**Single-seat autonomous electric microcar**

**Who needs it and why**
- A university research group tests its own self-driving software on closed, paved tracks. It needs a small closed car that drives itself with a safety driver aboard.
- The group builds one car a year.

**What it must do**
- Carry one occupant with equipment, 100 kg in all.
- Reach at least 20 km/h, on 48 V and 3 kW of rated drive power.
- Start on and climb a 50 m ramp of 10%, and stay parked there without current.
- Drive for 2 hours on a charge at an average of 15 km/h.
- Turn within a 4.5 m radius at the outer front wheel.
- Steer itself from lock to lock in 2.5 s at a standstill.

**Safety**
- The driver can take over the steering with less than 100 N at the rim, and can always brake harder than the car does.
- Stop buttons inside and outside and a radio signal stop the laden car from full speed within 8 m on dry asphalt, even if all software has failed.
- Roll-over protection and a three-point belt.

**Limits**
- At most 2.9 m long, 1.5 m wide and 1.65 m high, for the laboratory door and the trailer.
- At most 320 kg empty.
- At least 80 mm of ground clearance over bumps.
- Wet roads must not spray the electronics.

**What it must carry**
- A stereo camera, 175 x 30 x 43 mm and 170 g, with one 1/4-20 thread underneath and a clear view ahead.
- A scanning lidar, 76 mm across and 41 mm high, with two M3 threads 40 mm apart. It needs at least 150 degrees of free view ahead, low enough to see traffic cones.
- A 12 V, 30 W computer, 110 x 110 x 70 mm, that can be reached without tools.

The designer's answer:

**What the brief asks of the car**

I start with a budget of 250 kg. Counted piece by piece, the car comes to about 286 kg, so I size it for 386 kg laden. On the ramp the wheels need 386 x 9.81 x 0.10 x 0.26 = 98 Nm, plus about 15 Nm of rolling drag. The hard cases are the failures: dead software, no current, or a driver who disagrees with the computer. They shape the steering and the brakes more than the driving does.

**A steel frame under a light shell**

A load-bearing shell would be lighter, but its strength would have to be proved on the only car built. I weld a frame of S355 box tube, mostly 40 x 40 mm, with 2 mm walls in the floor and the posts and 1.5 mm in the rear rails, end members, outriggers and braces. The worst floor rail is the one nearer the seat. With occupant, seat and battery at 3 g it sees about 2.6 kN x 0.63 x 0.24 / 0.87 = 450 Nm, or some 135 MPa at a rivet hole.

A 35 x 2 mm hoop stands behind the seat with two stays to the rear rails, and the belt is anchored to the steel.

The shell is painted ABS, 4.3 mm thick. A hand-laid laminate needs a plug and then a mould; formed sheet needs only the plug. In one piece it would be drawn about 1.3 m deep. I split it into four formed panels and two flat sills, which brings the draw down to about 0.9 m, and tape the seams inside with glass. Over 30 K the ABS grows about 6 mm more than the frame along 2.5 m, so the mounts have slots with at least 3 mm each way. The windows are flat 3 mm polycarbonate on soft beads, the rear one on a rubber strip.

**One motor and a bought axle**

Two hub motors would save the axle, but each needs its own controller and parking brake, and about 57 Nm without gears on the ramp. I take one 3 kW, 3,000 rpm motor on a 12:1 axle with a differential. It gives 105 Nm rated and 265 Nm peak at the wheels, and 250 rpm on 520 mm tyres is 24.5 km/h. A spring-applied brake of 23 Nm on the motor's tail holds 23 x 12 = 276 Nm without current.

Two trailing arms bolted to the axle meet in one ball at the car's middle. With a pivot each, they would twist the axle tube whenever the car rolls. One ball lets it rise and roll, and a radius link keeps it square.

In front, tubular wishbones carry milled aluminium uprights. Each spring gives 45 N/mm x 16 mm = 720 N at ride height, about 525 N at the wheel through the arm.

**Steering that lets go**

A motor geared permanently to the column is simpler, but the driver would fight 27 Nm at a 160 mm grip radius, which is 170 N. So an electromagnetic clutch sits between the motor and a 3:1 toothed belt. Without current it is open, and the driver turns only the belt. The key, a stop button or a foot on the brake pedal's pad cuts that current.

At standstill I reckon 30 Nm at each kingpin. At full lock the inner arm's lever shrinks to 53 mm, and the 13.5 mm pinion then needs about 11 Nm. The motor gives 10 x 3 x 0.9 = 27 Nm. The rack moves 50 mm each way, which is 424 degrees of column from lock to lock; at 240 degrees a second that takes 1.8 s. It turns the wheels 34 degrees inside and 26 outside.

The pinion is hobbed, and the rack runs in one bush and on a bronze slipper opposite the pinion. A universal joint takes up the welded frame's error between rack and column.

**Brakes that the driver can always add to**

A rigid link from actuator to pedal would block the driver's foot, because the actuator's screw is self-locking. I use a cable, which only pulls. The actuator's 750 N on a 44 mm lever, against the pushrod's 34 mm, gives 970 N on a 15.9 mm piston: 49 bar, or about 46 after losses. Pistons of 30 mm in front and 20 mm behind split the work 69 to 31. With pads at 0.4 and a mean radius of 88 mm the car slows at about 0.67 g.

The key, two stop buttons and the radio relay lie in series. When this loop opens, traction and steering lose their supply, the spring brake closes, and a relay lets the actuator pull until its own cut-off stops it. No processor takes part.

A leak would otherwise show only when the pedal sinks. A float switch in the reservoir's cap lights a red lamp on the dashboard before that, straight from the key's 12 V.

**Where the sensors look from**

On the roof the lidar would see all round, but its single plane would pass over every cone. I put it ahead of the nose on a folded bracket, scanning about 280 mm above the road. The camera stands on a shelf on the hood, because a plastic windscreen sloping at 39 degrees would reflect and distort. A 1 mm plate stiffens the hood under it.

**Battery, deck and leads**

The 24 kg pack lies under the seat, inside its folded base. The computer with its own battery, the motor controller, drivers, converters and relays sit on a 2 mm aluminium deck behind the hoop, under the rear window, which lifts off after four wing screws. Liners and a toe board are meant to keep the wheels' spray out.

The looms lie in push-in ties on the deck and run forward in two floor ducts. The battery's two cables stay outside the duct. The front brake hoses bow forward, with slack for full lock.

**How one car a year is made**

Nothing gets a die of its own. Tubes are sawn, or bent for the hoops; plates are laser-cut, and folded where needed with an inside radius equal to their thickness. Hubs, spacers and the spindles are turned, and uprights and gear housings milled. The belt guard and the board's hood are printed. Axle, motor, dampers, calipers, wheels, bearings, actuators and the electronics, except the control board, are bought.

**Putting it together and getting back in**

The frame is welded in a jig, then gets floor and rear wall. Pedals, rack and front corners follow, then front liners and rear axle. The deck is filled on the bench and slid in under the hoop's stays. Battery, seat and column go in next. The finished shell comes down over the car onto eight studs, and doors, hatch and wheels come last. For service the hatch opens over the deck, and four nuts free the seat with its base from over the battery.

**The brief, line by line**

- Payload of 100 kg: met in the rails, with 135 of S355's 355 MPa at 3 g. The seat base isn't proved yet: the bending of its 3 mm top at the four seat screws has to be worked out before release.
- Speed and supply: met, 24.5 km/h on 48 V and 3 kW.
- Ramp: met. Climbing takes 113 Nm, a little over the rated torque but far below the peak, for seconds only. Parking has 276 Nm against 98.
- Two hours: to be tested. I estimate 0.6 kW from 2.4 kWh.
- Turning: met, 1.62 / sin 26° = 3.7 m.
- Lock to lock: 1.8 s of the 2.5 s allowed, but not yet shown under load. The stepper then turns at 1,200 rpm, and its torque there has to be checked on the maker's curve.
- Takeover: to be tested. With the clutch open I get 11 Nm / 0.16 m = about 70 N at full lock, and more with the brakes on; how much has to be worked out, as the foot that opens the clutch also brakes. Braking harder than the car: met. The cable leaves the brake pedal free, and above 970 x 34 / 170 = 194 N the foot outdoes the actuator.
- Stop within 8 m: missed if the 48 V pack has failed, and not surely straight. With the pack I get 2.6 m while the actuator pulls and 3.5 m of braking, which is to be tested.
- Size: met, about 2.62 x 1.36 x 1.46 m over lidar shelf, isolator and tyres.
- Mass: met at about 286 kg, but 14% over my own budget.
- Clearance: met. It is 145 mm standing and about 100 mm with one end fully down and the other fully up.
- Roll-over: to be tested. I estimate 13 kN fore or aft at the hoop's top. Its sideways and downward strength must be worked out first. The belt is fitted.
- Spray: to be tested for cabin and deck. Motor, spring brake, brake actuator, brake switch, lidar, camera, outside lamps and the tail's stop button, isolator and charge socket lie outside them with no sealing specified, and need sealed types or covers.
- Sensors and computer: met. The lidar has 180 degrees free ahead, the camera looks out 885 mm up over a hood edge at 710 mm, and the computer is under the hatch.

**Weak spots, accepted or still to be mended**

- In an emergency stop the spring brake adds 276 Nm to the rear discs' 200, more than the unloaded rear tyres can hold, so they may slide. That can spin the car, so a surely straight stop is missed. A relay must hold the spring brake open while the discs have pressure and let it close once the car stands. How to feed it after the stop loop has opened, without waking the loop's other coils, has to be worked out, and its delay has to be set by test.
- The parking brake works through the differential, so both rear wheels need grip. Two rubber wheel chocks ride along, strapped to the right rear brace in the cabin, for a slippery ramp or a lifted rear wheel.
- The lidar and its bracket are the first things to touch a wall.
- The front bearings' 0.03 mm grip in their aluminium hubs is gone at about 75 °C, so hub heat after repeated stops needs measuring. If they get that hot, the hubs must be made of steel.
- The doors have no seal along the sill or at the latch's jamb. Both gaps need one before the car drives in the wet.
- The pin at the steering coupling is hard to reach.
- If the 48 V pack itself fails, the actuator can't pull, and only the spring brake and the driver's foot stop the car. The spring brake and the rolling drag give (276 + 15) / 0.26 / 386 = 2.9 m/s². That takes 8 m from 24.5 km/h, and more while the brake closes, so the 8 m are missed. The computer's 12 V battery must back up the actuator, through a step-up converter, and the spring brake's relay; whether it can give the current has to be worked out. The actuator alone would draw about 4 x 24 / 12 / 0.9 = 9 A.

The model that follows has neither this relay nor the backup supply yet. Both must be in before the car is released to drive. The chocks are loose kit and aren't drawn; they must be aboard before it parks on a ramp.

design.py (build123d, millimetres) builds the pieces and their assembly, and ends with product, the parts list, where each made piece names the folder of its shop programs. Its other words: bodies: what moves as one, the first standing still; joins: how the copies of a body hold; joints: a tree, each at 0 in the pose drawn; stops: copies that meet at the end of a range; loops: pins that close a linkage; couples: gears, screws, belts and cables; rolls: how it runs on the floor; springs: their two ends; cables: drawn only; order: each copy with the way it comes from, and how far; show: about six seconds of the product at work; along: threaded on before the wire is fixed; bends: pressed aside as the other moves; carries: the load of its use; yearly: how many are made in a year; spec: the ratings, loads, sizes and flows of such a product; drives: what moves each axis; tools: tool points with their payload; unit: two parts of one bought reducer or screw. Part 1 of 6:

FILE: design.py
"""Autonomous electric microcar. The nose points to -y, the front axle lies at y = 0, and +x is the car's left side."""
import functools
import math

from build123d import *


def sin(degrees):
    return math.sin(math.radians(degrees))


def cos(degrees):
    return math.cos(math.radians(degrees))


def tan(degrees):
    return math.tan(math.radians(degrees))


SIDES = (1, -1)
CLEAR = {3: 3.4, 4: 4.5, 5: 5.5, 6: 6.6, 8: 9, 10: 11, 12: 13}  # clearance holes, ISO 273
PITCH = {3: 0.5, 4: 0.7, 5: 0.8, 6: 1, 8: 1.25, 10: 1.5, 12: 1.75, 16: 2}  # coarse threads, ISO 261
TAP_DRILL = {3: 2.5, 4: 3.3, 5: 4.2, 6: 5, 8: 6.8, 10: 8.5, 12: 10.2}

# ---- Wheels
TRACK, REAR_TRACK, WHEELBASE = 1220, 1260, 1620
TYRE_D, TYRE_W, RIM_D = 520, 100, 356  # 100/80-14
AXLE_Z = TYRE_D / 2

# ---- Shell
SKIN, SILL_T, DRAFT, SHOULDER_R, BOND = 4.3, 4, 1.5, 72, 0.1
BEAD, TAPE_W, TAPE_T = 2, 60, 1.5  # elastic bond lines between unlike materials; glass tape behind the seams
NOSE_Y, LENGTH, SKIRT_Z = -400, 2500, 145
TAIL_Y = NOSE_Y + LENGTH
CREASE_Z = 500
HOOD_Y, HOOD_Z, HOOD_SLOPE = -200, 710, 39
BROW_Z, CROWN_Y, CROWN_Z, ROOF_Z = 1436, 1150, 1470, 1425
BOOT_Z, BACK_SLOPE = 820, 73
BOOT_Y = TAIL_Y - (BOOT_Z - SKIRT_Z) * tan(DRAFT)
PLUG_Z = SKIRT_Z - 45  # the plug runs on below the trim line
PROFILE = [  # y, z and radius at each turn of the centre line
    (NOSE_Y + (PLUG_Z - SKIRT_Z) * tan(DRAFT), PLUG_Z, 0),
    (NOSE_Y + (CREASE_Z - SKIRT_Z) * tan(DRAFT), CREASE_Z, 90),
    (-362, 636, 170),
    (HOOD_Y, HOOD_Z, 40),
    (HOOD_Y + (BROW_Z - HOOD_Z) / tan(HOOD_SLOPE), BROW_Z, 380),
    (CROWN_Y, CROWN_Z, 3000),
    (BOOT_Y - (ROOF_Z - BOOT_Z) / tan(BACK_SLOPE), ROOF_Z, 220),
    (BOOT_Y, BOOT_Z, 400),
    (TAIL_Y - (PLUG_Z - SKIRT_Z) * tan(DRAFT), PLUG_Z, 0)]
FLANK_X = 641  # half width at the skirt
GLASS_X, GLASS_Y, GLASS_Z, GLASS_SPREAD, GLASS_LEAN = 548, 220, 1000, 3, 12.5  # the plane of the upper flank
QUARTER_Y, QUARTER_TAPER = 1320, 4
CHEEK_X, CHEEK_SWEEP, CHEEK_LEAN = 630, 33, 15
WAIST_BLEND, QUARTER_BLEND, CHEEK_BLEND = 24, 16, 36
ARCH_R, FLARE_W, FRONT_FLARE, REAR_FLARE, ARCH_LIP = 300, 70, 2, 12, 10
COWL_Z, BACK_SILL_Z = 1019, 936
DOOR_Y0, DOOR_Y1, DOOR_Z0, DOOR_Z1, PILLAR, DOOR_GAP = 455, 1180, 230, 1395, 68, 4
LOCK_Y, LOCK_Z = 1138, 730
DOOR_TUBE, DOOR_TUBE_R, DOOR_TUBE_IN, DOOR_LEGS, DOOR_BAR_Z = 18, 45, 30, (524, 1055), 480
DOOR_SEAL_LAP, DOOR_SEAL_T, SQUEEZE = 12, 3, 0.3

# ---- Glazing
PANE_T, SEAL_W, SEAL_T, SEAL_LAP, PANE_INSET = 3, 28, 6.5, 26, 3  # each pane lies 23 over the skin all round
SCREEN_W0, SCREEN_W1, SCREEN_H, SCREEN_R = 990, 876, 556, 30
BACK_W, BACK_H, HATCH_SCREW_X, RIVET_NUT_D = 860, 390, 300, 7
SIDE_SILL_Z, SIDE_FRAME = 1008, 18

# ---- Lamps and sensors on the shell
LAMP, LAMP_X, LAMP_Z, LAMP_DEPTH, LED_PITCH = 108, 472, 440, 42, 21
LAMP_DROP, LAMP_REACH = 63, 34  # from the lamp's middle down to its pivot, and from the nose out to it
LIDAR_D, LIDAR_H, LIDAR_Z, LIDAR_REACH = 76, 41, 252, 52
LIDAR_BRACKET_W, LIDAR_SCREW_X, LIDAR_SCREW_Z, NOSE_PORT_Z = 102, 37, 177, 335
CAMERA_W, CAMERA_H, CAMERA_DEPTH, CAMERA_Y, CAMERA_Z = 175, 30, 43, -95, 885
SHELF_W, SHELF_SCREW_X, SHELF_SCREW_UP = 160, 55, 22
CAMERA_PLATE_W, CAMERA_PLATE_ENDS = 326, (-60, 56)
TAIL_LAMP_X, TAIL_LAMP_Z, INLET_X, TAIL_STOP_X, ISOLATOR_Z = 450, 520, -250, 250, 725

# ---- Frame
TUBE, LIGHT_TUBE, TUBE_WALL, LIGHT_WALL, TUBE_R = 40, 30, 2, 1.5, 4  # EN 10305-5 box sections
FRAME_Z, DECK_BEAM_Z = 170, 620
FRAME_BOTTOM, FRAME_TOP, DECK_Z = FRAME_Z - TUBE / 2, FRAME_Z + TUBE / 2, DECK_BEAM_Z + TUBE / 2
RAIL_X, SIDE_RAIL_X, CROSS_L, END_L, OUTRIGGER_L = 200, 440, 1160, 920, 150
BUMPER_Y, PEDAL_Y, DASH_Y, HOOP_Y, TAIL_BEAM_Y = -350, 270, 360, 1270, 2038
DASH_POST_X, DASH_POST_L = 540, 550
BAY, LUG_T, TOP_RAIL_Z, TOWER_L = 320, 4, 450, 710  # the box between the two front bulkheads
STRUT_Z, STRUT_SLOPE, BRACE_Z, BRACE_SLOPE, STAY_DROP = 435, 55, 560, 45, 240
RIB_PITCH, RIB_TOP, DASH_CRUSH_D = 68, 290, 14
FLOOR_T, PANEL_T, LINER_T, RIVET_HOLE, STUD_HOLE = 1.5, 2, 1, 4.9, 9.5
CROSS_RIVETS, RAIL_RIVETS, FRONT_RIVETS, PANEL_RIVETS = (-500, 0, 500), (-220, 220), (-290, 0, 290), (-360, -100, 100, 360)
TOE_RIVETS, POST_RIVETS, BUMPER_RIVETS, LINER_RIVETS = (-440, -270, 270, 440), (300, 520), (-440, -400, 400, 440), (-490, 490)
LINER_X, LINER_Z, LINER_GAP, TOE_TOP = 384, 590, 4, 600
MOUNT_L, MOUNT_T, MOUNT_PITCH, MOUNT_REACH, MOUNT_FOOT, MOUNT_LEG, MOUNT_Y, MOUNT_X, PAD_T = 830, 3, 600, 43, 62, 48, 830, 591, 4
MOUNT_SLOT = 16

# ---- Roll hoop
HOOP_D, HOOP_X, HOOP_KNEE_Z, HOOP_TOP_Z, HOOP_LEAN, HOOP_R, HOOP_NOTCH = 35, 545, 850, 1405, 28, 90, 8
HOOP_STAY_D, HOOP_STAY_Z, HOOP_STAY_Y = 25, 1290, 1995

# ---- Hubs and brakes, measured outward from the tyre's middle
WHEEL_FACE, WHEEL_T, WHEEL_PCD, PILOT_D = 15, 12, 100, 56  # 4 x 100 wheel fitting
HUB_IN, HUB_OUT, HUB_D, HUB_FLANGE_D, HUB_FLANGE_T, HUB_MOUTH = -49, 24, 82, 126, 12, 40
KNURL_D, KNURL_HOLE, WHEEL_HOLE, CONE_D = 12.6, 12.5, 14, 21  # M12 x 1.5 studs and 60 degree cone seats
HUB_BEARING, INNER_BEARING_AT, OUTER_BEARING_AT = (20, 47, 14), -44, 7  # 6204
PRESS = 0.01  # interference of a bearing's tight seat
DISC_D, DISC_T, DISC_BORE, DISC_PCD = 200, 4, 56, 70
ARM_T, CALIPER_FACE, CALIPER_BOLTS, DOWELS = 8, -59, [(75, 45), (75, -45)], [(0, 28), (0, -28)]
UPRIGHT_FACE = CALIPER_FACE - ARM_T
SHAFT_D, SHAFT_TAPER, HUB_KEY = 30, 0.1, (8, 7, 40)  # 1:10 cone; DIN 6885

# ---- Front suspension
LOWER_Z, UPPER_Z, LOWER_IN, UPPER_IN, ARM_SCREW_IN = 170, 370, 20, 43, 12
UPRIGHT_X = TRACK / 2 + UPRIGHT_FACE
LOWER_X, UPPER_X = UPRIGHT_X - LOWER_IN, UPRIGHT_X - UPPER_IN
UPRIGHT_W, UPRIGHT_T, UPRIGHT_HEAD = 40, 38, 60
CASTER_SET = 8  # the lower ball lies this far ahead of the axle and the upper one behind it: 4.6 degrees of caster, 22 of trail
WISHBONE, WISHBONE_SPREAD, LEG_D, LEG_WALL = 270, 26, 18, 2
CUP_D, CUP_H, BALL_SEAT, BALL_RING_W, BALL_W, BALL_D, SPACER_L = 45, 20, 30, 12, 16, 22.2, 8  # ISO 12240-1 series K
SLEEVE_D, SLEEVE_WALL, BUSH_D, BUSH_L, BUSH_FLANGE, PIN_D, END_PLAY = 25, 4, 18, 16, 1, 16, 0.2
UPPER_SPACER_L = 18  # lets the steering arm pass under the upper wishbone on full lock and bump
UPRIGHT_BOTTOM, UPRIGHT_TOP = LOWER_Z + BALL_W / 2 + SPACER_L, UPPER_Z - BALL_W / 2 - UPPER_SPACER_L - ARM_T
DAMPER_L, DAMPER_STROKE, DAMPER_X, EYE_W, TAB_H = 260, 50, 453, 24, 28
DROOP, BUMP, BUFFER_L = 15, 29, 20  # the buffer takes the last 7 of the bump, and keeps the piston 6 off the bottom
PACKER_T = 5  # behind each front buffer: keeps the steered tyre off its arch
SPRING_D, SPRING_WIRE, SPRING_SEAT = 57, 8, 40

# ---- Rear axle
ARM_PIVOT_Y, ARM_Z, ARM_SPREAD, ARM_TAIL, SADDLE_PITCH, SADDLE_T, CRUSH_D = 1325, 210, 50, 85, 130, 10, 16
APEX_L, ARM_ROOT = 96, 66  # behind the ball: the end of the apex tube, and where the arms leave it
GEAR_SLOPE, LAY_AT, MOTOR_AT, CASE_R, CASE_W = 35, 80, 144, 76, 110
FINAL_RATIO, FIRST_RATIO = 4, 3
MOTOR_D, MOTOR_L, MOTOR_FLANGE_D, MOTOR_FLANGE_T, MOTOR_PCD, PARK_PCD = 140, 180, 176, 12, 158, 112

# ---- Steering
COLUMN_X, COLUMN_SLOPE, HANDWHEEL_D, HANDWHEEL_GRIP, HANDWHEEL_AT = 80, 45, 350, 30, 790
RACK_Y, RACK_D, RACK_L, RACK_TRAVEL, RACK_OFFSET, RACK_FLAT, RACK_GAPS = 110, 19.95, 448, 50, 20, 146, 29  # ground to run in 20 mm bushes
MODULE, PINION_TEETH, PINION_W, BACKLASH = 1.5, 18, 22, 0.1
RACK_TUBE_D, RACK_BUSH_D, RACK_BUSH_FLANGE, RACK_FOOT, RACK_SCREW = 30, 23, 1.5, 44, 22
RACK_TUBE_L = RACK_L - 2 * RACK_TRAVEL - RACK_BUSH_FLANGE  # the lock stops: one joint's socket meets the tube's end, the other the bush's flange
RACK_WINDOW_X = COLUMN_X - RACK_BUSH_FLANGE / 2  # from the tube's middle
GEAR_BOX_W, GEAR_BOX_BACK, GEAR_BOX_BOTTOM, GEAR_BOX_TOP, COVER_SCREWS = 64, -24, -32, 30, [(24, 0), (-24, 0)]
UPPER_BEARING, LOWER_BEARING, LOWER_BEARING_AT = (15, 35, 11), (12, 28, 8), -26  # 6202 and 6001
RACK_BRACKET_T, RACK_BOLT_X, RACK_BOLT_Z = 3, (-180, -143, 143, 180), 355
TIE_X, SOCKET_L, ROD_END_W, ROD_END_L, ROD_END_IN = 470, 16, 14, 48, 18  # ISO 12240-4
RACK_Z = UPRIGHT_TOP - SPACER_L - ROD_END_W / 2
LINK_L = TIE_X - RACK_L / 2 - SOCKET_L
TIE_ROD_L = LINK_L - 2 * (ROD_END_L - ROD_END_IN)
SLIPPER_D, SLIPPER_PLUG, CLUTCH_L = 18, (20, 1.5), 84
COLUMN_D, BOSS_L, BOSS_PCD, BOSS_PIN = 15, 40, 70, 13
COUPLING_AT, COUPLING_L, COUPLING_GAP, CROSS_PIN = 72, 60, 26, 22  # DIN 808, along the column from the rack
YOKE_AT, YOKE_L, YOKE_BACK, YOKE_LEG, FLANGE_BOLTS = 400, 204, -62, 44, [(45, 0), (-45, 0)]
BELT_PITCH, BELT_W, SMALL_TEETH, LARGE_TEETH, BELT_CENTRES, PULLEY_AT = 5, 25, 20, 60, 120.8, 392  # HTD 450-5M-25
COLUMN_KEY, STEPPER_SQUARE, STEPPER_PILOT = (5, 5, 25), 47.14, 38.1  # DIN 6885; NEMA 23
READER_SCREWS = [(12, 30), (-12, 30)]
GUARD_ENDS, GUARD_W, GUARD_H, GUARD_R, GUARD_T, GUARD_SCREWS = (-162, 58), 112, 51, 50, 2, [(-78, 14), (-78, -14)]

# ---- Pedals
PEDAL_X, PULL_X, THROTTLE_X, THROTTLE_PITCH, PEDAL_SPAN = 20, 90, -112, 84, 120
PEDAL_L, PUSH_ARM, PULL_ARM, PEDAL_SWING, FLANGE_PITCH = 170, 34, 44, 20, 44
PEDAL_Z = FRAME_TOP + TAB_H

# ---- Door hinges
HINGE_X, HINGE_Y, HINGE_Z, HINGE_T, HINGE_PLAY, DOOR_FRAME_T, JAMB_T, JAMB_LAP = 600, 395, (300, 560), 6, 1.5, 3, 4, 16
DOOR_SWING, HINGE_PIN_L = 60, 20

# ---- Seat, battery and equipment deck
SEAT_Y, SEAT_BASE_L, SEAT_BASE_H, SEAT_BASE_T, SEAT_FOOT, SEAT_STUDS, SEAT_SCREWS = 1010, 360, 200, 3, 42, 410, (300, 260)
SEAT_W, LAP_ANCHOR, LAP_L, SHOULDER_Z, WEBBING, ANCHOR_HOLE = 450, (1237, 425), 255, 1080, (48, 2), 11.5  # 7/16-20 belt anchors
BATTERY, BATTERY_STUDS = (350, 320, 175), 260
DECK_T, DECK_Y1, DECK_STUDS = 2, 2017, [(0, HOOP_Y), *[(s * SIDE_RAIL_X, y) for s in SIDES for y in (1400, 1870)]]
DECK_TOP = DECK_Z + DECK_T
EAR, EAR_T, SOCKET_H, CLINCH_HOLE = 10, 4, 10, 6.4
UNITS = {  # x, y, length, width, height and number of fins
    "Steering relay": (-330, 1350, 60, 40, 35, 0),
    "Brake relay": (140, 1590, 60, 40, 35, 0),
    "Main fuse": (-330, 1440, 90, 36, 35, 0),
    "Contactor": (-330, 1540, 60, 50, 70, 0),
    "Motor controller": (-280, 1760, 200, 150, 62, 12),
    "Fuse block": (-160, 1350, 90, 50, 35, 0),
    "Converter 24 V": (-160, 1450, 74, 74, 32, 7),
    "Converter 12 V": (-160, 1550, 74, 74, 32, 7),
    "Radio receiver": (-100, 1920, 80, 55, 28, 0),
    "Stepper driver": (40, 1360, 118, 76, 34, 9),
    "Actuator driver": (40, 1470, 80, 55, 30, 6),
    "Inertial unit": (0, 1590, 40, 40, 20, 0),
    "Converter 5 V": (110, 1920, 60, 50, 24, 5),
    "Computer charger": (280, 1660, 74, 50, 32, 7),
    "Computer fuse": (140, 1670, 60, 36, 30, 0),
    "Computer": (290, 1750, 110, 110, 70, 11),
    "USB hub": (290, 1920, 110, 45, 24, 0)}
AUX_BATTERY, AUX_Y, STRAP_W, STRAP_T, STRAP_EAR = (151, 98, 95), 1780, 40, 2, 18
BOARD, BOARD_AT, BOARD_HOLES, STANDOFF_L = (120, 90, 1.6), (270, 1440), (110, 80), 12
COVER, COVER_POST_X, COVER_NOTCH = (164, 156, 54), 71, (110, 8)
GROMMET_HOLE, DECK_GROMMET, PANEL_GROMMET, DUCT_X = 40, (-115, 1680), (-260, 260), 330
TAIL_GROMMETS, LOOM_SLOT, OVER_Z = [(s * 370, 1975) for s in SIDES], (104, 22), TOP_RAIL_Z + 2 * TUBE
SOCKETS = {  # pin 1 of each keyed socket on the control board
    "supply": (-42, 33), "head lamps": (-12, 33), "tail lamps": (3, 33), "spring brake": (18, 33), "contactor": (33, 33), "tail stop": (-54, -24), "radio": (-44, -24),
    "tread switch": (-54, -13), "brake relay": (-43, -13), "steering relay": (-26, -13), "brake switch": (2, -13),
    "dashboard": (-48, -38), "traction": (-30, -38), "steering": (-15, -38), "braking": (0, -38), "encoder": (18, -38), "accelerator": (36, -38), "usb": (58, -12)}

# ---- Looms on the deck and down the rear wall
LOOMS = {  # the axis that it runs along, its place across that, and each tie's place along it with the bundle's diameter there
    "front": ("x", 1295, {-245: 35, -90: 35, -25: 30, 110: 25, 195: 25, 345: 35}),
    "supply": ("x", 1386, {-105: 14}),
    "actuator": ("x", 1430, {-15: 20}),
    "coil": ("x", 1500, {-245: 14, -95: 20}),
    "cross": ("x", 1550, {-20: 30, 60: 30, 200: 30, 345: 30}),
    "motor": ("x", 1645, {-360: 20, -210: 35, -90: 20}),
    "rear": ("x", 1872, {-70: 8, 50: 8, 175: 14, 345: 20}),
    "isolator": ("x", 1945, {-355: 20}),
    "power": ("y", -407, {1335: 30, 1485: 30, 1590: 30, 1685: 25, 1835: 25}),
    "right": ("y", -290, {}),
    "middle": ("y", -58, {1340: 30, 1465: 30, 1590: 20}),
    "battery": ("y", 100, {1730: 8}),
    "computer": ("y", 203, {1745: 14, 1835: 14}),
    "left": ("y", 386, {1345: 25, 1505: 25, 1665: 25, 1825: 25})}
RISERS, WALL_TIE_Z, RISER_IN = {"power": 20, "right": 25, "left": 25}, (500, 350), 15  # looms that go over the front edge, with their diameters on the wall
RISER_BOW, RISER_FOOT_Z, EDGE_GUARD = 12, 290, (50, 20, 2)
LEAD_PITCH, HEAVY_PITCH, HEAVY_LOOMS, LOOM_ROWS = 6.5, 9.1, ("power", "motor", "isolator"), (1, 4, 5, 4, 3, 2)
TIE_STRAP, TIE_HEAD, TIE_LIFT, TIE_DISC, TIE_HOLE, TIE_BARB = (4.6, 1.3), 8, 5, (16, 1), 6.5, 0.5


# ======== Shared features

def outline(points):
    """A face through corners (u, v) or (u, v, radius)."""
    with BuildSketch() as sketch:
        with BuildLine():
            Polyline(*[p[:2] for p in points], close=True)
        make_face()
        for u, v, radius in (p for p in points if len(p) > 2 and p[2]):
            fillet(sketch.vertices().sort_by_distance((u, v, 0))[0], radius)
    face = sketch.sketch.face()
    return face if face.normal_at().Z > 0 else -face


def inset(points, by):
    """The corners (u, v, radius) of an outline, moved inward."""
    corners = [Vector(p[0], p[1]) for p in points]
    way = math.copysign(1, sum(a.cross(b).Z for a, b in zip(corners, corners[1:] + corners[:1])))
    moved = []
    for k, (corner, point) in enumerate(zip(corners, points)):
        a, b = (corner - corners[k - 1]).normalized(), (corners[(k + 1) % len(corners)] - corner).normalized()
        shift = Vector(0, 0, way).cross(a + b) * (by / (1 + a.dot(b)))
        radius = point[2] and max(point[2] - by * math.copysign(1, a.cross(b).Z * way), 2)
        moved.append((corner.X + shift.X, corner.Y + shift.Y, radius))
    return moved


def rod(d, z0, z1, at=((0, 0),), on=Plane.XY, mode=Mode.ADD):
    """Cylinders from z0 to z1 at these places of a plane."""
    with Locations(*[on.location * Pos(u, v, (z0 + z1) / 2) for u, v in at]):
        Cylinder(d / 2, abs(z1 - z0), mode=mode)


def bore(d, z0, z1, at=((0, 0),), on=Plane.XY):
    rod(d, z0, z1, at, on, Mode.SUBTRACT)


def pad(face, z0, z1, on=Plane.XY, mode=Mode.ADD):
    """A face, or its corners, extruded from z0 to z1 of a plane."""
    face = outline(face) if isinstance(face, list) else face
    extrude(on.offset(z0) * face, z1 - z0, dir=on.z_dir, mode=mode)


def pocket(face, z0, z1, on=Plane.XY):
    pad(face, z0, z1, on, Mode.SUBTRACT)


def spin(points, on=Plane.XY, mode=Mode.ADD):
    """A section of corners (r, z) revolved about a plane's normal."""
    revolve(on * (Plane.XZ * outline(points)), Axis(on.origin, on.z_dir), mode=mode)


def rect(u0, u1, v0, v1, radius=0):
    return [(u0, v0, radius), (u1, v0, radius), (u1, v1, radius), (u0, v1, radius)]


def centred(width, height, radius=0):
    return rect(-width / 2, width / 2, -height / 2, height / 2, radius)


def both(half):
    """A symmetric outline from its right half."""
    return half + [(-p[0], *p[1:]) for p in reversed(half) if p[0]]


def circle_of(count, d, start=0):
    return [(d / 2 * cos(start + 360 * k / count), d / 2 * sin(start + 360 * k / count)) for k in range(count)]


def four(u, v):
    return [(a * u / 2, b * v / 2) for a in SIDES for b in SIDES]


def other_side(plane):
    """The plane on the car's right that mirrors this one, with its x turned round."""
    o, x, z = plane.origin, plane.x_dir, plane.z_dir
    return Plane((-o.X, o.Y, o.Z), (x.X, -x.Y, -x.Z), (-z.X, z.Y, z.Z))


def flipped(plane, thickness):
    """Where a flat piece of the left side lies, turned over, on the right."""
    twin = other_side(plane.offset(thickness))
    return Plane(twin.origin, -twin.x_dir, -twin.z_dir)


def fold(spine, t, x0, x1):
    """Sheet from x0 to x1, bent with an inside radius of t. spine: the corners (y, z) of one face; the metal lies to its left."""
    corners = [Vector(p) for p in spine]
    ways = [(b - a).normalized() for a, b in zip(corners, corners[1:])]
    near, far = [], []
    for corner, a, b in zip(corners, ways[:1] + ways, ways + ways[-1:]):
        turn, other = round(a.cross(b).Z, 6), corner + Vector(0, 0, t).cross(a + b) / (1 + a.dot(b))
        near.append((corner.X, corner.Y, turn and (2 * t if turn > 0 else t)))
        far.append((other.X, other.Y, turn and (t if turn > 0 else 2 * t)))
    pad(near + far[::-1], x0, x1, Plane.YZ)


def plate(corners, t, *holes):
    """A flat piece on z = 0. holes: pairs of a diameter and its places."""
    with BuildPart() as piece:
        pad(corners, 0, t)
        for d, places in holes:
            bore(d, 0, t, places)
    return piece.part


def turned(section):
    with BuildPart() as piece:
        spin(section)
    return piece.part


def ring(inside, outside, z0, z1):
    return turned(rect(inside / 2, outside / 2, z0, z1))


def hexagon(across):
    return circle_of(6, across / cos(30))


def mirrored(part, about=Plane.YZ):
    with BuildPart() as twin:
        add(part)
        mirror(about=about, mode=Mode.REPLACE)
    return twin.part


# ======== Shell

# The flat faces of the skin: x runs across, y up the face, z outward.
NOSE = Plane((0, NOSE_Y, SKIRT_Z), (1, 0, 0), (0, -cos(DRAFT), sin(DRAFT)))
TAIL = Plane((0, TAIL_Y, SKIRT_Z), (-1, 0, 0), (0, cos(DRAFT), sin(DRAFT)))
SCREEN = Plane((0, HOOD_Y + (COWL_Z - HOOD_Z) / tan(HOOD_SLOPE), COWL_Z), (1, 0, 0), (0, -sin(HOOD_SLOPE), cos(HOOD_SLOPE)))
BACK = Plane((0, BOOT_Y - (BACK_SILL_Z - BOOT_Z) / tan(BACK_SLOPE), BACK_SILL_Z), (-1, 0, 0), (0, sin(BACK_SLOPE), cos(BACK_SLOPE)))
FLANK = Plane((FLANK_X, 0, SKIRT_Z), (0, 1, 0), (cos(DRAFT), 0, sin(DRAFT)))
GLASS = Plane((GLASS_X, GLASS_Y, GLASS_Z), (tan(GLASS_SPREAD), 1, 0), (1, -tan(GLASS_SPREAD), tan(GLASS_LEAN)))


def pillar_z(y):
    """The height of the door opening's slanted edge."""
    return HOOD_Z + (y - HOOD_Y) * tan(HOOD_SLOPE) - PILLAR / cos(HOOD_SLOPE)


def glass_x(y, z):
    return GLASS_X + (y - GLASS_Y) * tan(GLASS_SPREAD) - (z - GLASS_Z) * tan(GLASS_LEAN)


def blend(a, b, width):
    """The smaller of two half widths, rounded off where they differ by less than width."""
    return min(a, b) - max(width - abs(a - b), 0) ** 3 / (6 * width ** 2)


def half_width(y, z):
    """The flank: upright below the waist, leaning in above it, swept in at the cheek and flared round both arches."""
    upper = blend(glass_x(y, z), glass_x(QUARTER_Y, z) - (y - QUARTER_Y) * tan(QUARTER_TAPER), QUARTER_BLEND)
    x = blend(FLANK_X - (z - SKIRT_Z) * tan(DRAFT), upper, WAIST_BLEND)
    for axle, flare in ((0, FRONT_FLARE), (WHEELBASE, REAR_FLARE)):
        t = min(max((ARCH_R + FLARE_W - math.hypot(y - axle, max(z - AXLE_Z, 0))) / (2 * FLARE_W), 0), 1)
        x += 2 * flare * t ** 3 * (10 - 15 * t + 6 * t * t)
    return blend(x, CHEEK_X + (y - NOSE_Y) * tan(CHEEK_SWEEP) - (z - SKIRT_Z) * tan(CHEEK_LEAN), CHEEK_BLEND)


def seen(view, corners):
    """Corners (y, z, radius) in the middle of the left flank's wall, as seen square to a plane."""
    points = [Vector(min(glass_x(y, z), FLANK_X - (z - SKIRT_Z) * tan(DRAFT)) - SKIN / 2, y, z) for y, z, _ in corners]
    return [(p.X, p.Y, corner[2]) for p, corner in zip(map(view.to_local_coords, points), corners)]


def doorway(z0, y1=DOOR_Y1, corner=0):
    head_y = DOOR_Y0 + (DOOR_Z1 - pillar_z(DOOR_Y0)) / tan(HOOD_SLOPE)
    return [(DOOR_Y0, z0, corner), (y1, z0, corner), (y1, DOOR_Z1, corner), (head_y, DOOR_Z1, 360), (DOOR_Y0, pillar_z(DOOR_Y0), 160)]


def arch(y, r, bottom):
    """A wheel arch with drafted sides."""
    foot = r / cos(DRAFT) + (AXLE_Z - bottom) * tan(DRAFT)
    front, rear = ((y - s * r * cos(DRAFT), AXLE_Z + r * sin(DRAFT)) for s in SIDES)
    with BuildSketch() as sketch:
        with BuildLine():
            Polyline(front, (y - foot, bottom), (y + foot, bottom), rear)
            ThreePointArc(rear, (y, AXLE_Z + r), front)
        make_face()
    return sketch.sketch.face()


# The outer edges of the glazing rubbers, each on its face of the skin.
SCREEN_EDGE = both([(SCREEN_W0 / 2, -SEAL_LAP, SCREEN_R), (SCREEN_W1 / 2, SCREEN_H - SEAL_LAP, SCREEN_R)])
BACK_EDGE = rect(-BACK_W / 2, BACK_W / 2, -SEAL_LAP, BACK_H - SEAL_LAP, SCREEN_R)
SIDE_EDGE = seen(GLASS, inset(doorway(SIDE_SILL_Z - SIDE_FRAME, corner=SCREEN_R + SIDE_FRAME), SIDE_FRAME))
# The routed edges, each as the cutter sees it while the panel lies on the router's table.
DOOR_EDGE = seen(GLASS, inset(doorway(DOOR_Z0, corner=8), DOOR_GAP))
DOORWAY_EDGE = seen(other_side(GLASS), doorway(COWL_Z - 20, DOOR_Y1 + 20))
FROM_BEHIND = Plane((0, 0, 0), (-1, 0, 0), (0, 1, 0))


def window_notch(face, edge, view):
    """The cut-out for a window whose sill is the edge of the panel below."""
    low, high = (view.to_local_coords(face.from_local_coords((u, v))) for u, v, _ in sorted((p for p in inset(edge, SEAL_LAP) if p[0] > 0), key=lambda p: p[1]))
    low += (low - high) * 0.1
    return both([(low.X, low.Y, 0), (high.X, high.Y, 14)])


def station(y, wall):
    """The section between both flanks at y, wall inside the skin."""
    heights, left = [*range(PLUG_Z - 20, 680, 25), *range(680, CROWN_Z + 60, 50)], []
    for z in heights:
        slope_y, slope_z = half_width(y + 0.5, z) - half_width(y - 0.5, z), half_width(y, z + 0.5) - half_width(y, z - 0.5)
        left.append((half_width(y, z) - wall * math.hypot(1, slope_y, slope_z), y, z))
    right = [(-x, y, z) for x, y, z in left]
    return Wire([Edge.make_spline(left, parameters=heights), Edge.make_line(left[-1], right[-1]),
                 Edge.make_spline(right, parameters=heights), Edge.make_line(right[0], left[0])])


@functools.cache
def flanks(wall):
    return Solid.make_loft([station(y, wall) for y in range(NOSE_Y - 30, TAIL_Y + 50, 25)])


@functools.cache
def plug(wall=0):
    """The solid body, wall inside the skin: the centre-line profile between both flanks, with rounded shoulders."""
    with BuildPart() as body:
        front, *top, rear = inset(PROFILE, wall)
        run_on = 2 * wall * tan(DRAFT)
        pad([(front[0] - run_on, PLUG_Z - wall), *top, (rear[0] + run_on, PLUG_Z - wall)], -FLANK_X - 100, FLANK_X + 100, Plane.YZ)
        add(flanks(wall), mode=Mode.INTERSECT)
        shoulders = [e for e in body.edges() if (e @ 0).X * (e @ 1).X > 0 and (e @ 0.5).Z > SKIRT_Z]
        fillet(shoulders, SHOULDER_R - wall)
    return body.part


def arched_plug(wall, axle):
    """The plug with a boss over an axle, if one is given, which turns the skin out into the lips of both wheel arches."""
    if axle is None:
        return plug(wall)
    with BuildPart() as body:
        add(plug(wall))
        pad(arch(axle, ARCH_R + SKIN - wall, PLUG_Z - wall), -FLANK_X - 60, FLANK_X + 60, Plane.YZ)
        roots = [e for e in body.edges(Select.NEW) if (e @ 0.5).Z > PLUG_Z]
        fillet(roots, ARCH_LIP + wall)
    return body.part


def skin_within(y0, y1, z0, z1, wall, axle=None, flare=0):
    """The part of the skin that lies in a box."""
    half = FLANK_X + flare + ARCH_LIP
    pad(rect(y0, y1, z0, z1), -half, half, Plane.YZ)
    add(arched_plug(0, axle), mode=Mode.INTERSECT)
    add(arched_plug(wall, axle), mode=Mode.SUBTRACT)


SHELF_T = 3
SHELF_V = (CAMERA_Z - CAMERA_H / 2 - SHELF_T - LINER_T * cos(HOOD_SLOPE) - COWL_Z) / sin(HOOD_SLOPE)  # where the camera's shelf meets its plate on the hood
LAMP_BOLTS = [(s * LAMP_X, LAMP_Z - LAMP_DROP - SKIRT_Z) for s in SIDES]
LAMP_LEADS = [(s * LAMP_X, LAMP_Z - SKIRT_Z) for s in SIDES]
LIDAR_SCREWS = [(s * LIDAR_SCREW_X, LIDAR_SCREW_Z - SKIRT_Z) for s in SIDES]
NOSE_PORT = (0, NOSE_PORT_Z - SKIRT_Z)
LIDAR_LEAD = (0, LIDAR_Z + 10 - SKIRT_Z)
SHELF_SCREWS = [(s * SHELF_SCREW_X, SHELF_V + SHELF_SCREW_UP) for s in SIDES]
CAMERA_LEAD = (0, SHELF_V + SHELF_SCREW_UP)
TAIL_LAMPS = [(s * TAIL_LAMP_X, TAIL_LAMP_Z - SKIRT_Z) for s in SIDES]
TAIL_STOP, INLET, ISOLATOR = (-TAIL_STOP_X, TAIL_LAMP_Z - SKIRT_Z), (-INLET_X, TAIL_LAMP_Z - SKIRT_Z), (-INLET_X, ISOLATOR_Z - SKIRT_Z)
HATCH_LOW, HATCH_HIGH = ([(s * HATCH_SCREW_X, v) for s in SIDES] for v in (-SEAL_LAP / 2, BACK_H - 1.5 * SEAL_LAP))
NOSE_HOLES = [(NOSE, CLEAR[8], LAMP_BOLTS), (NOSE, CLEAR[5], LIDAR_SCREWS), (NOSE, 10, [NOSE_PORT, LIDAR_LEAD, *LAMP_LEADS]),
              (SCREEN, CLEAR[5], SHELF_SCREWS), (SCREEN, 16, [CAMERA_LEAD])]
TAIL_HOLES = [(TAIL, 20.5, TAIL_LAMPS), (TAIL, 22.5, [TAIL_STOP, INLET, ISOLATOR]), (BACK, RIVET_NUT_D, HATCH_LOW)]  # 22 mm panel holes, IEC 60947-5-1


def make_nose():
    with BuildPart() as nose:
        skin_within(NOSE_Y - 10, DOOR_Y0 - BOND, SKIRT_Z, COWL_Z - BOND, SKIN, 0, FRONT_FLARE)
        for face, d, places in NOSE_HOLES:
            bore(d, -SKIN - 1, 1, places, face)
    return nose.part


def make_canopy():
    with BuildPart() as canopy:
        skin_within(HOOD_Y, DOOR_Y1 - BOND, COWL_Z + BOND, CROWN_Z + 10, SKIN)
        with BuildPart(mode=Mode.SUBTRACT):
            pad(DOORWAY_EDGE, -2 * FLANK_X, -FLANK_X, other_side(GLASS))
            split(bisect_by=GLASS.offset(-3 * SKIN))
            mirror(about=Plane.YZ)
        pocket(window_notch(SCREEN, SCREEN_EDGE, Plane.XY), COWL_Z - 10, CROWN_Z)
    return canopy.part


def make_rear_canopy():
    with BuildPart() as canopy:
        skin_within(DOOR_Y1 + BOND, TAIL_Y, BACK_SILL_Z + BOND, CROWN_Z + 10, SKIN)
        pocket(window_notch(BACK, BACK_EDGE, FROM_BEHIND), WHEELBASE, TAIL_Y, FROM_BEHIND)
        bore(RIVET_NUT_D, -SKIN - 1, 1, HATCH_HIGH, BACK)
    return canopy.part


def make_tail():
    with BuildPart() as tail:
        skin_within(DOOR_Y1 + BOND, TAIL_Y + 10, SKIRT_Z, BACK_SILL_Z - BOND, SKIN, WHEELBASE, REAR_FLARE)
        for face, d, places in TAIL_HOLES:
            bore(d, -SKIN - 1, 1, places, face)
    return tail.part


def make_sill():
    with BuildPart() as sill:
        pad(centred(DOOR_Y1 - DOOR_Y0, DOOR_Z0 - SKIRT_Z), 0, SILL_T)
    return sill.part


def seam_tape(x0, x1, y0, y1, z0, z1):
    """Laminated on the inside of a seam, so that it laps each panel by half its width."""
    with BuildPart() as tape:
        pad(rect(y0, y1, z0, z1), x0, x1, Plane.YZ)
        add(plug(SKIN + 2 * BOND), mode=Mode.INTERSECT)
        add(plug(SKIN + 2 * BOND + TAPE_T), mode=Mode.SUBTRACT)
    return tape.part


TAPE_END = DOOR_SEAL_LAP + 2


def make_roof_tape():
    return seam_tape(-FLANK_X, FLANK_X, DOOR_Y1 - TAPE_W / 2, DOOR_Y1 + TAPE_W / 2, DOOR_Z1 + TAPE_END, CROWN_Z + 10)


@functools.cache
def make_left_pillar_tape():
    return seam_tape(SCREEN_W0 / 2 - SEAL_LAP + 1, FLANK_X, 0, DOOR_Y0 - TAPE_END, COWL_Z - TAPE_W / 2, COWL_Z + TAPE_W / 2)


def make_right_pillar_tape():
    return mirrored(make_left_pillar_tape())


@functools.cache
def make_left_quarter_tape():
    return seam_tape(BACK_W / 2 - SEAL_LAP + 1, FLANK_X, DOOR_Y1 + TAPE_END, TAIL_Y, BACK_SILL_Z - TAPE_W / 2, BACK_SILL_Z + TAPE_W / 2)


def make_right_quarter_tape():
    return mirrored(make_left_quarter_tape())


def make_sill_tape():
    return plate(rect(-TAPE_W / 2, TAPE_W / 2, 1, FRAME_TOP + PAD_T - SKIRT_Z), TAPE_T)


LOCK_HOLE, LOCK_AT = 19, (LOCK_Y, LOCK_Z - SKIRT_Z)


@functools.cache
def make_left_door():
    with BuildPart() as door:
        pad(DOOR_EDGE, -200, 20, GLASS)
        add(plug(), mode=Mode.INTERSECT)
        add(plug(SKIN), mode=Mode.SUBTRACT)
        pocket(inset(SIDE_EDGE, SEAL_LAP), -SKIN - 4, 4, GLASS)
        bore(LOCK_HOLE, -SKIN - 1, 1, [LOCK_AT], FLANK)
    return door.part


def make_right_door():
    return mirrored(make_left_door())


JAMB_TOP, JAMB_FOOT, JAMB_DEPTH = LOCK_Z + 40, DOOR_Z0 + 16, SKIN + BOND / 2 + JAMB_T


@functools.cache
def make_left_door_seal():
    """Bonded inside the edge of the opening, from the sill over the top to the jamb; the door shuts on its bead."""
    opening = doorway(SKIRT_Z - 100, corner=20)
    with BuildPart() as seal:  # the bead is drawn as the shut door flattens it
        pad(inset(opening, -DOOR_SEAL_LAP), FLANK_X / 2, FLANK_X, Plane.YZ)
        pocket(inset(opening, DOOR_SEAL_LAP), 0, FLANK_X, Plane.YZ)
        pocket([(0, 0), (WHEELBASE, 0), (WHEELBASE, JAMB_TOP + 1), (MOUNT_Y, JAMB_TOP + 1), (MOUNT_Y, JAMB_FOOT), (0, JAMB_FOOT)], 0, FLANK_X, Plane.YZ)
        add(Pos(SQUEEZE, 0) * plug(SKIN), mode=Mode.INTERSECT)
        add(Pos(SQUEEZE - DOOR_SEAL_T, 0) * plug(SKIN), mode=Mode.SUBTRACT)
    return seal.part


def make_right_door_seal():
    return mirrored(make_left_door_seal())


def pane(edge):
    with BuildPart() as sheet:
        pad(inset(edge, PANE_INSET), -PANE_T, 0)
    return sheet.part


def glazing_rubber(edge):
    """An L section made up into a ring: it covers the pane's edge, and keeps the sun off the bond."""
    with BuildPart() as rubber:
        pad(edge, 0, SEAL_T)
        pocket(inset(edge, PANE_INSET - 1), 0, BEAD + PANE_T)
        pocket(inset(edge, SEAL_W), 0, SEAL_T)
        fillet(rubber.edges().group_by(Axis.Z)[-1], 1.2)
    return rubber.part


def glazing_bead(edge):
    with BuildPart() as bead:
        pad(inset(edge, PANE_INSET + 5), -BEAD, 0)
        pocket(inset(edge, SEAL_LAP - 2), -BEAD, 0)
    return bead.part


def make_windscreen_bead():
    return glazing_bead(SCREEN_EDGE)


def make_side_window_bead():
    return glazing_bead(SIDE_EDGE)


def make_windscreen():
    return pane(SCREEN_EDGE)


def make_rear_window():
    """Also the hatch over the equipment deck: it lifts off after four wing screws, in holes that let it grow."""
    with BuildPart() as sheet:
        pad(BACK_EDGE, -PANE_T, 0)
        bore(8, -PANE_T, 0, HATCH_LOW + HATCH_HIGH)
    return sheet.part


def make_side_window():
    return pane(SIDE_EDGE)


def make_windscreen_rubber():
    return glazing_rubber(SCREEN_EDGE)


def make_rear_window_rubber():
    with BuildPart() as gasket:
        pad(BACK_EDGE, 0, BEAD + SQUEEZE)
        pocket(inset(BACK_EDGE, SEAL_LAP), 0, BEAD + SQUEEZE)
        bore(11, 0, BEAD + SQUEEZE, HATCH_LOW + HATCH_HIGH)
    return gasket.part


def make_rivet_nut():
    r = RIVET_NUT_D / 2
    return turned([(2.5, 1), (5, 1), (5, 0), (r, 0), (r, -SKIN), (5, -SKIN), (5, -SKIN - 1.5), (r, -SKIN - 2), (r, -11), (2.5, -11)])


def make_wing_screw():
    with BuildPart() as piece:
        shank(5, 16)
        spin([(0, 0), (8, 0), (8, 1.5), (5, 2), (4, 7), (0, 7)])
        pad(both([(4, 1.5), (13, 6, 2), (12, 13, 3), (3, 6)]), -1.2, 1.2, Plane.XZ)
    return piece.part


def make_left_window_rubber():
    return glazing_rubber(SIDE_EDGE)


def make_right_window_rubber():
    return mirrored(glazing_rubber(SIDE_EDGE))


# ======== Fittings of the shell

MOUNT_SPINE = [(-MOUNT_FOOT, 0), (0, 0), (-MOUNT_LEG * tan(DRAFT), MOUNT_LEG)]


def make_body_mount():
    """An angle that is bonded inside the skin, at y = 0. Its slots let the shell grow 3 each way on the frame."""
    with BuildPart() as angle:
        fold(MOUNT_SPINE, MOUNT_T, -MOUNT_L / 2, MOUNT_L / 2)
        for s in SIDES:
            pocket(slot(MOUNT_SLOT, STUD_HOLE), 0, MOUNT_T, Plane((s * MOUNT_PITCH / 2, -MOUNT_REACH, 0), (0, 1, 0), (0, 0, 1)))
    return angle.part


def make_mount_bead():
    return plate(rect(4 - MOUNT_L / 2, MOUNT_L / 2 - 4, 8, 35, 4), BEAD)


def make_mount_pad():
    return plate(centred(32, 32, 5), PAD_T, (STUD_HOLE, [(0, 0)]))


DOOR_TUBE_DEPTH = SKIN + BOND + DOOR_TUBE / 2


def door_tube_at(face, y, z):
    """The middle of the door's tube where it lies against a flat of the skin."""
    return face.offset(-DOOR_TUBE_DEPTH).intersect(Axis((0, y, z), (1, 0, 0)))


def door_hoop_corners():
    (front, rear), foot = DOOR_LEGS, DOOR_Z0 + DOOR_TUBE_IN
    _, _, (y1, top, _), (head, _, _), (y0, knee, _) = inset(doorway(DOOR_Z0), DOOR_TUBE_IN)
    window = [(y0, 835), (y0, knee - 6), (head - 64 * cos(HOOD_SLOPE), top - 64 * sin(HOOD_SLOPE)), (head + 64, top), (y1, top), (y1, 1012)]
    return ([door_tube_at(FLANK, front, z) for z in (foot, 600)] + [door_tube_at(GLASS, y, z) for y, z in window]
            + [door_tube_at(FLANK, rear, z) for z in (LOCK_Z + 12, foot)])


@functools.cache
def make_left_door_hoop():
    """One tube up the hinge side, round the window and down past the latch."""
    corners = door_hoop_corners()
    with BuildPart() as hoop:
        with BuildLine():
            start = corners[0]
            for before, corner, after in zip(corners, corners[1:], corners[2:]):
                a, b = (corner - before).normalized(), (after - corner).normalized()
                reach = DOOR_TUBE_R * tan(a.get_angle(b) / 2)
                Line(start, corner - a * reach)
                start = corner + b * reach
                TangentArc(corner - a * reach, start, tangent=a)
            Line(start, corners[-1])
        with BuildSketch(Plane(corners[0], z_dir=corners[1] - corners[0])):
            Circle(DOOR_TUBE / 2)
            Circle(DOOR_TUBE / 2 - LIGHT_WALL, mode=Mode.SUBTRACT)
        sweep()
    return hoop.part


def make_right_door_hoop():
    return mirrored(make_left_door_hoop())


def make_door_bar():
    """The impact bar, with a fish mouth for each leg of the hoop."""
    with BuildPart() as bar:
        rod(LEG_D, DOOR_LEGS[0] + 3, DOOR_LEGS[1] - 3, on=Plane.YZ)
        bore(LEG_D - 2 * LEG_WALL, *DOOR_LEGS, on=Plane.YZ)
        bore(DOOR_TUBE, -LEG_D, LEG_D, [(y, 0) for y in DOOR_LEGS], Plane.XZ)
    return bar.part


HINGE_FOOT = (88, 114)


def make_door_frame():
    """The hinge post, welded along the hoop's front leg; x runs along the car and y up from the skirt."""
    front, rear, low, high = HINGE_Y + HINGE_FOOT[0] - 6, DOOR_LEGS[0] - DOOR_TUBE / 2, HINGE_Z[0] - SKIRT_Z - 30, HINGE_Z[1] - SKIRT_Z + 30
    return plate([(front, low, 8), (rear, low), (rear, high), (front, high, 8)], DOOR_FRAME_T)


def make_latch_plate():
    """Ties the latch to the hoop's rear leg."""
    front, rear, v = DOOR_LEGS[1] + math.sqrt(DOOR_FRAME_T * (DOOR_TUBE - DOOR_FRAME_T)), LOCK_Y + 20, LOCK_AT[1]
    return plate([(front, v - 50), (rear, v - 22, 8), (rear, v + 20, 8), (front + 40, v + 20, 8), (front, v)], DOOR_FRAME_T, (LOCK_HOLE + 1, [LOCK_AT]))


def hinge_arm(z):
    """A swan neck that clears the wing's edge as the door opens, with a heel that then stops on the dash post."""
    foot = FLANK_X - (z + HINGE_T - SKIRT_Z) * tan(DRAFT) - (DOOR_TUBE_DEPTH + DOOR_FRAME_T / 2) / cos(DRAFT) - HINGE_X
    heel = [Vector(DASH_POST_X + TUBE / 2 - HINGE_X, DASH_Y - HINGE_Y + 8 + s * 8).rotate(Axis.Z, DOOR_SWING) for s in SIDES]
    return plate([(20, -1, 11), (-61, 57, 8), (-38, HINGE_FOOT[0], 12), *[(foot, y) for y in HINGE_FOOT], (-46, 110, 20), (-92, 51, 16), (-9, -10, 10), *[(p.X, p.Y, 3) for p in heel]],
                 HINGE_T, (8.3, [(0, 0)]))


def make_lower_hinge_arm():
    return hinge_arm(HINGE_Z[0])


def make_upper_hinge_arm():
    return hinge_arm(HINGE_Z[1])

def make_hinge_lug():
    x, y = DASH_POST_X + TUBE / 2 - HINGE_X, DASH_Y - HINGE_Y
    return plate([(x, y - 16), (13, -16, 12), (13, 13, 12), (-12, 13, 10), (x, y + 16)], HINGE_T, (8.3, [(0, 0)]))


def make_door_jamb():
    return plate(rect(DOOR_Y1 - JAMB_LAP, DOOR_Y1 + 60, JAMB_FOOT - SKIRT_Z, JAMB_TOP - SKIRT_Z, 6), JAMB_T)


def make_latch_barrel():
    with BuildPart() as barrel:
        spin([(6.55, -12), (LOCK_HOLE / 2 - 0.1, -12), (LOCK_HOLE / 2 - 0.1, 0), (13, 0), (12, 2.5), (6.55, 2.5)])
    return barrel.part


def panel_nut(d, across):
    with BuildPart() as nut:
        pad(hexagon(across), 0, 4)
        bore(d, 0, 4)
    return nut.part


def make_latch_nut():
    return panel_nut(LOCK_HOLE - 0.2, 23)


def make_latch_knob():
    with BuildPart() as knob:
        spin([(0, -12.1), (6.5, -12.1), (6.5, 2.6), (10, 2.6), (10, 5), (0, 5)])
        pad(centred(7, 32, 3), 4, 13)
        pad(centred(7, 7), -15, -12)
        bore(5, -15, 0)
    return knob.part


def make_latch_tongue():
    """Its tail is the handle that opens the door from inside."""
    with BuildPart() as tongue:
        pad(rect(-60, 45, -9, 9, 6), -15.1, -12.1)
        pad(rect(-58, -28, -4, 4, 3), -36, -15.1)
        pad(rect(29, 45, -9, 9, 6), -12.1, -JAMB_DEPTH)
        chamfer(tongue.edges().group_by(Axis.Z)[-1], 2)
        pocket(centred(7, 7), -16, -12)
    return tongue.part


LEDS = [((i - 1.5) * LED_PITCH, (k - 1.5) * LED_PITCH) for i in range(4) for k in range(4)]
LAMP_BACK, LAMP_FRONT = LAMP_REACH - LAMP_DEPTH / 2, LAMP_REACH + LAMP_DEPTH / 2


def make_lamp_housing():
    with BuildPart() as housing:
        pad(centred(LAMP, LAMP, 14), LAMP_BACK + 16, LAMP_FRONT)
        fillet(housing.edges().group_by(Axis.Z)[-1], 2.5)
        pocket(centred(LAMP - 16, LAMP - 16, 8), LAMP_FRONT - 12, LAMP_FRONT)
        with Locations((0, 0, LAMP_BACK + 8)), GridLocations(11, 0, 9, 1):  # cooling fins
            Box(3, LAMP - 18, 16)
        rod(14, LAMP_BACK - 2, LAMP_BACK + 16)
        pad(rect(-LAMP_DROP - 8, 4 - LAMP / 2, LAMP_REACH - 8, LAMP_REACH + 10, 6), -12, 12, Plane.YZ)
        bore(CLEAR[5], -12, 12, [(-LAMP_DROP, LAMP_REACH)], Plane.YZ)
        bore(4, LAMP_FRONT - 1.5, LAMP_FRONT, four(LAMP - 15, LAMP - 15))
    return housing.part


def make_lamp_reflector():
    with BuildPart() as reflector:
        pad(centred(LAMP - 16, LAMP - 16, 8), LAMP_FRONT - 12, LAMP_FRONT - 3)
        with Locations(*[(u, v, LAMP_FRONT - 6.5) for u, v in LEDS]):
            Cone(3.5, 9.5, 7, mode=Mode.SUBTRACT)
        rod(4, LAMP_FRONT - 10, LAMP_FRONT - 8, LEDS)
    return reflector.part


def make_lamp_lens():
    with BuildPart() as lens:
        pad(centred(LAMP - 16, LAMP - 16, 8), LAMP_FRONT - 3, LAMP_FRONT - 1.5)
        with Locations(*[(u, v, LAMP_FRONT - 0.5) for u, v in LEDS]):
            Cone(8.5, 7, 2)
    return lens.part


def make_lamp_stirrup():
    with BuildPart() as stirrup:
        pad(rect(-LAMP_DROP - 9, -LAMP_DROP + 8.5, 0, LAMP_REACH + 9, 2), -15, 15, Plane.YZ)
        bore(CLEAR[5], -15, 15, [(-LAMP_DROP, LAMP_REACH)], Plane.YZ)
        pocket(rect(-LAMP, 0, 3, LAMP), -12, 12, Plane.YZ)
        bore(CLEAR[8], 0, 3, [(0, -LAMP_DROP)])
    return stirrup.part


LIDAR_FACE_Y = NOSE_Y + (LIDAR_Z - SKIRT_Z) * tan(DRAFT)
LIDAR_FEET, LIDAR_BASE_H = [(20, 0), (-20, 0)], 20
LIDAR_SPINE = [(NOSE_Y - LIDAR_FACE_Y, SKIRT_Z - LIDAR_Z), (0, 0), (-LIDAR_REACH - LIDAR_D / 2 - 2, 0)]


def make_lidar_bracket():
    """Its origin lies where the top of the shelf meets the nose."""
    with BuildPart() as bracket:
        fold(LIDAR_SPINE, SHELF_T, -LIDAR_BRACKET_W / 2, LIDAR_BRACKET_W / 2)
        fillet(bracket.edges().filter_by(Axis.Z).group_by(Axis.Y)[0], 10)
        bore(CLEAR[3], -SHELF_T, 0, [(u, v - LIDAR_REACH) for u, v in LIDAR_FEET])
        bore(CLEAR[5], -1, SHELF_T + 1, LIDAR_SCREWS, Plane((0, *LIDAR_SPINE[0]), NOSE.x_dir, NOSE.z_dir))
    return bracket.part


def make_lidar_base():
    with BuildPart() as base:
        spin([(0, 0), (LIDAR_D / 2, 0, 2), (LIDAR_D / 2 - 1, LIDAR_BASE_H), (10.05, LIDAR_BASE_H), (10.05, 8), (0, 8)])
        bore(3, 0, 8, LIDAR_FEET)
    return base.part


def make_lidar_head():
    with BuildPart() as head:
        spin([(0, 8), (10, 8), (10, LIDAR_BASE_H + 0.6), (LIDAR_D / 2 - 1.5, LIDAR_BASE_H + 0.6), (LIDAR_D / 2 - 3, LIDAR_H - 1, 5), (0, LIDAR_H)])
        pocket(rect(-15, 15, LIDAR_BASE_H + 4, LIDAR_BASE_H + 13, 4), 30, 40, Plane.XZ)  # optical window
    return head.part


SHELF = SCREEN.from_local_coords((0, SHELF_V, LINER_T))
SHELF_SLOPE, SHELF_LEG = Plane((0, 0, 0), SCREEN.x_dir, SCREEN.z_dir), SHELF_SCREW_UP + 16
SHELF_SPINE = [(CAMERA_Y - SHELF.Y - CAMERA_DEPTH / 2 + 4, 0), (0, 0), (SHELF_LEG * cos(HOOD_SLOPE), SHELF_LEG * sin(HOOD_SLOPE))]


def make_camera_shelf():
    """Its origin lies where its underside meets the plate."""
    with BuildPart() as shelf:
        fold(SHELF_SPINE, SHELF_T, -SHELF_W / 2, SHELF_W / 2)
        fillet(shelf.edges().filter_by(Axis.Z).group_by(Axis.Y)[0], 5)
        bore(6.6, 0, SHELF_T, [(0, CAMERA_Y - SHELF.Y)])  # 1/4-20 tripod screw, ISO 1222
        bore(CLEAR[5], -1, SHELF_T + 1, [(u, SHELF_SCREW_UP) for u, _ in SHELF_SCREWS], SHELF_SLOPE)
        bore(16, -1, SHELF_T + 1, [(0, SHELF_SCREW_UP)], SHELF_SLOPE)
    return shelf.part


def make_camera_plate():
    """Stiffens the hood under the camera."""
    return plate(rect(-CAMERA_PLATE_W / 2, CAMERA_PLATE_W / 2, *[SHELF_V + v for v in CAMERA_PLATE_ENDS], 6), LINER_T, (CLEAR[5], SHELF_SCREWS), (16, [CAMERA_LEAD]))


def make_camera():
    with BuildPart() as camera:
        with BuildSketch(Plane.XZ):
            SlotOverall(CAMERA_W, CAMERA_H)
        extrude(amount=CAMERA_DEPTH / 2, both=True)
        fillet(camera.edges().group_by(Axis.Y)[0], 2)
        lenses = [(s * 60, 0) for s in SIDES]
        bore(20, CAMERA_DEPTH / 2 - 2, CAMERA_DEPTH / 2, lenses, Plane.XZ)
        rod(11, 0, CAMERA_DEPTH / 2 - 0.5, lenses, Plane.XZ)
        bore(6.35, -CAMERA_H / 2, -CAMERA_H / 2 + 8)
    return camera.part


def make_tripod_screw():
    return screw(6.35, 9.5, 11, 3.4, 4, domed=True)


def make_tail_lamp():
    return turned([(0, -18), (10, -18), (10, 0), (36, 0), (34, 18, 9), (0, 20)])


def make_tail_lamp_nut():
    return panel_nut(20, 26)


def make_stop_button():  # without its clip-on contact block
    return turned([(0, -42), (11, -42), (11, 0), (15, 0), (15, 10), (9, 10), (9, 18), (20, 18), (20, 30, 7), (0, 32)])


def make_key_switch():  # without its clip-on contact blocks
    with BuildPart() as switch:
        spin([(0, -42), (11, -42), (11, 0), (15, 0), (14, 12), (0, 12)])
        pad(rect(-11, 11, 11, 36, 6), -1.5, 1.5, Plane.YZ)
    return switch.part


def make_brake_lamp():
    return turned([(0, -30), (11, -30), (11, 0), (14.5, 0), (13, 9), (0, 10)])


def make_charge_socket():
    with BuildPart() as socket:
        spin([(0, -24), (11, -24), (11, 0), (17, 0), (16, 9), (9, 9), (9, 6), (0, 6)])
        bore(3, -8, 6, circle_of(3, 9))  # recessed contacts
    return socket.part


def make_isolator():
    """Stands outside the tail; its leads come in through the threaded neck."""
    with BuildPart() as switch:
        rod(22, -20, 0)
        pad(centred(60, 60, 8), 0, 26)
        rod(44, 26, 31)
        pad(centred(50, 10, 4), 31, 44)
    return switch.part
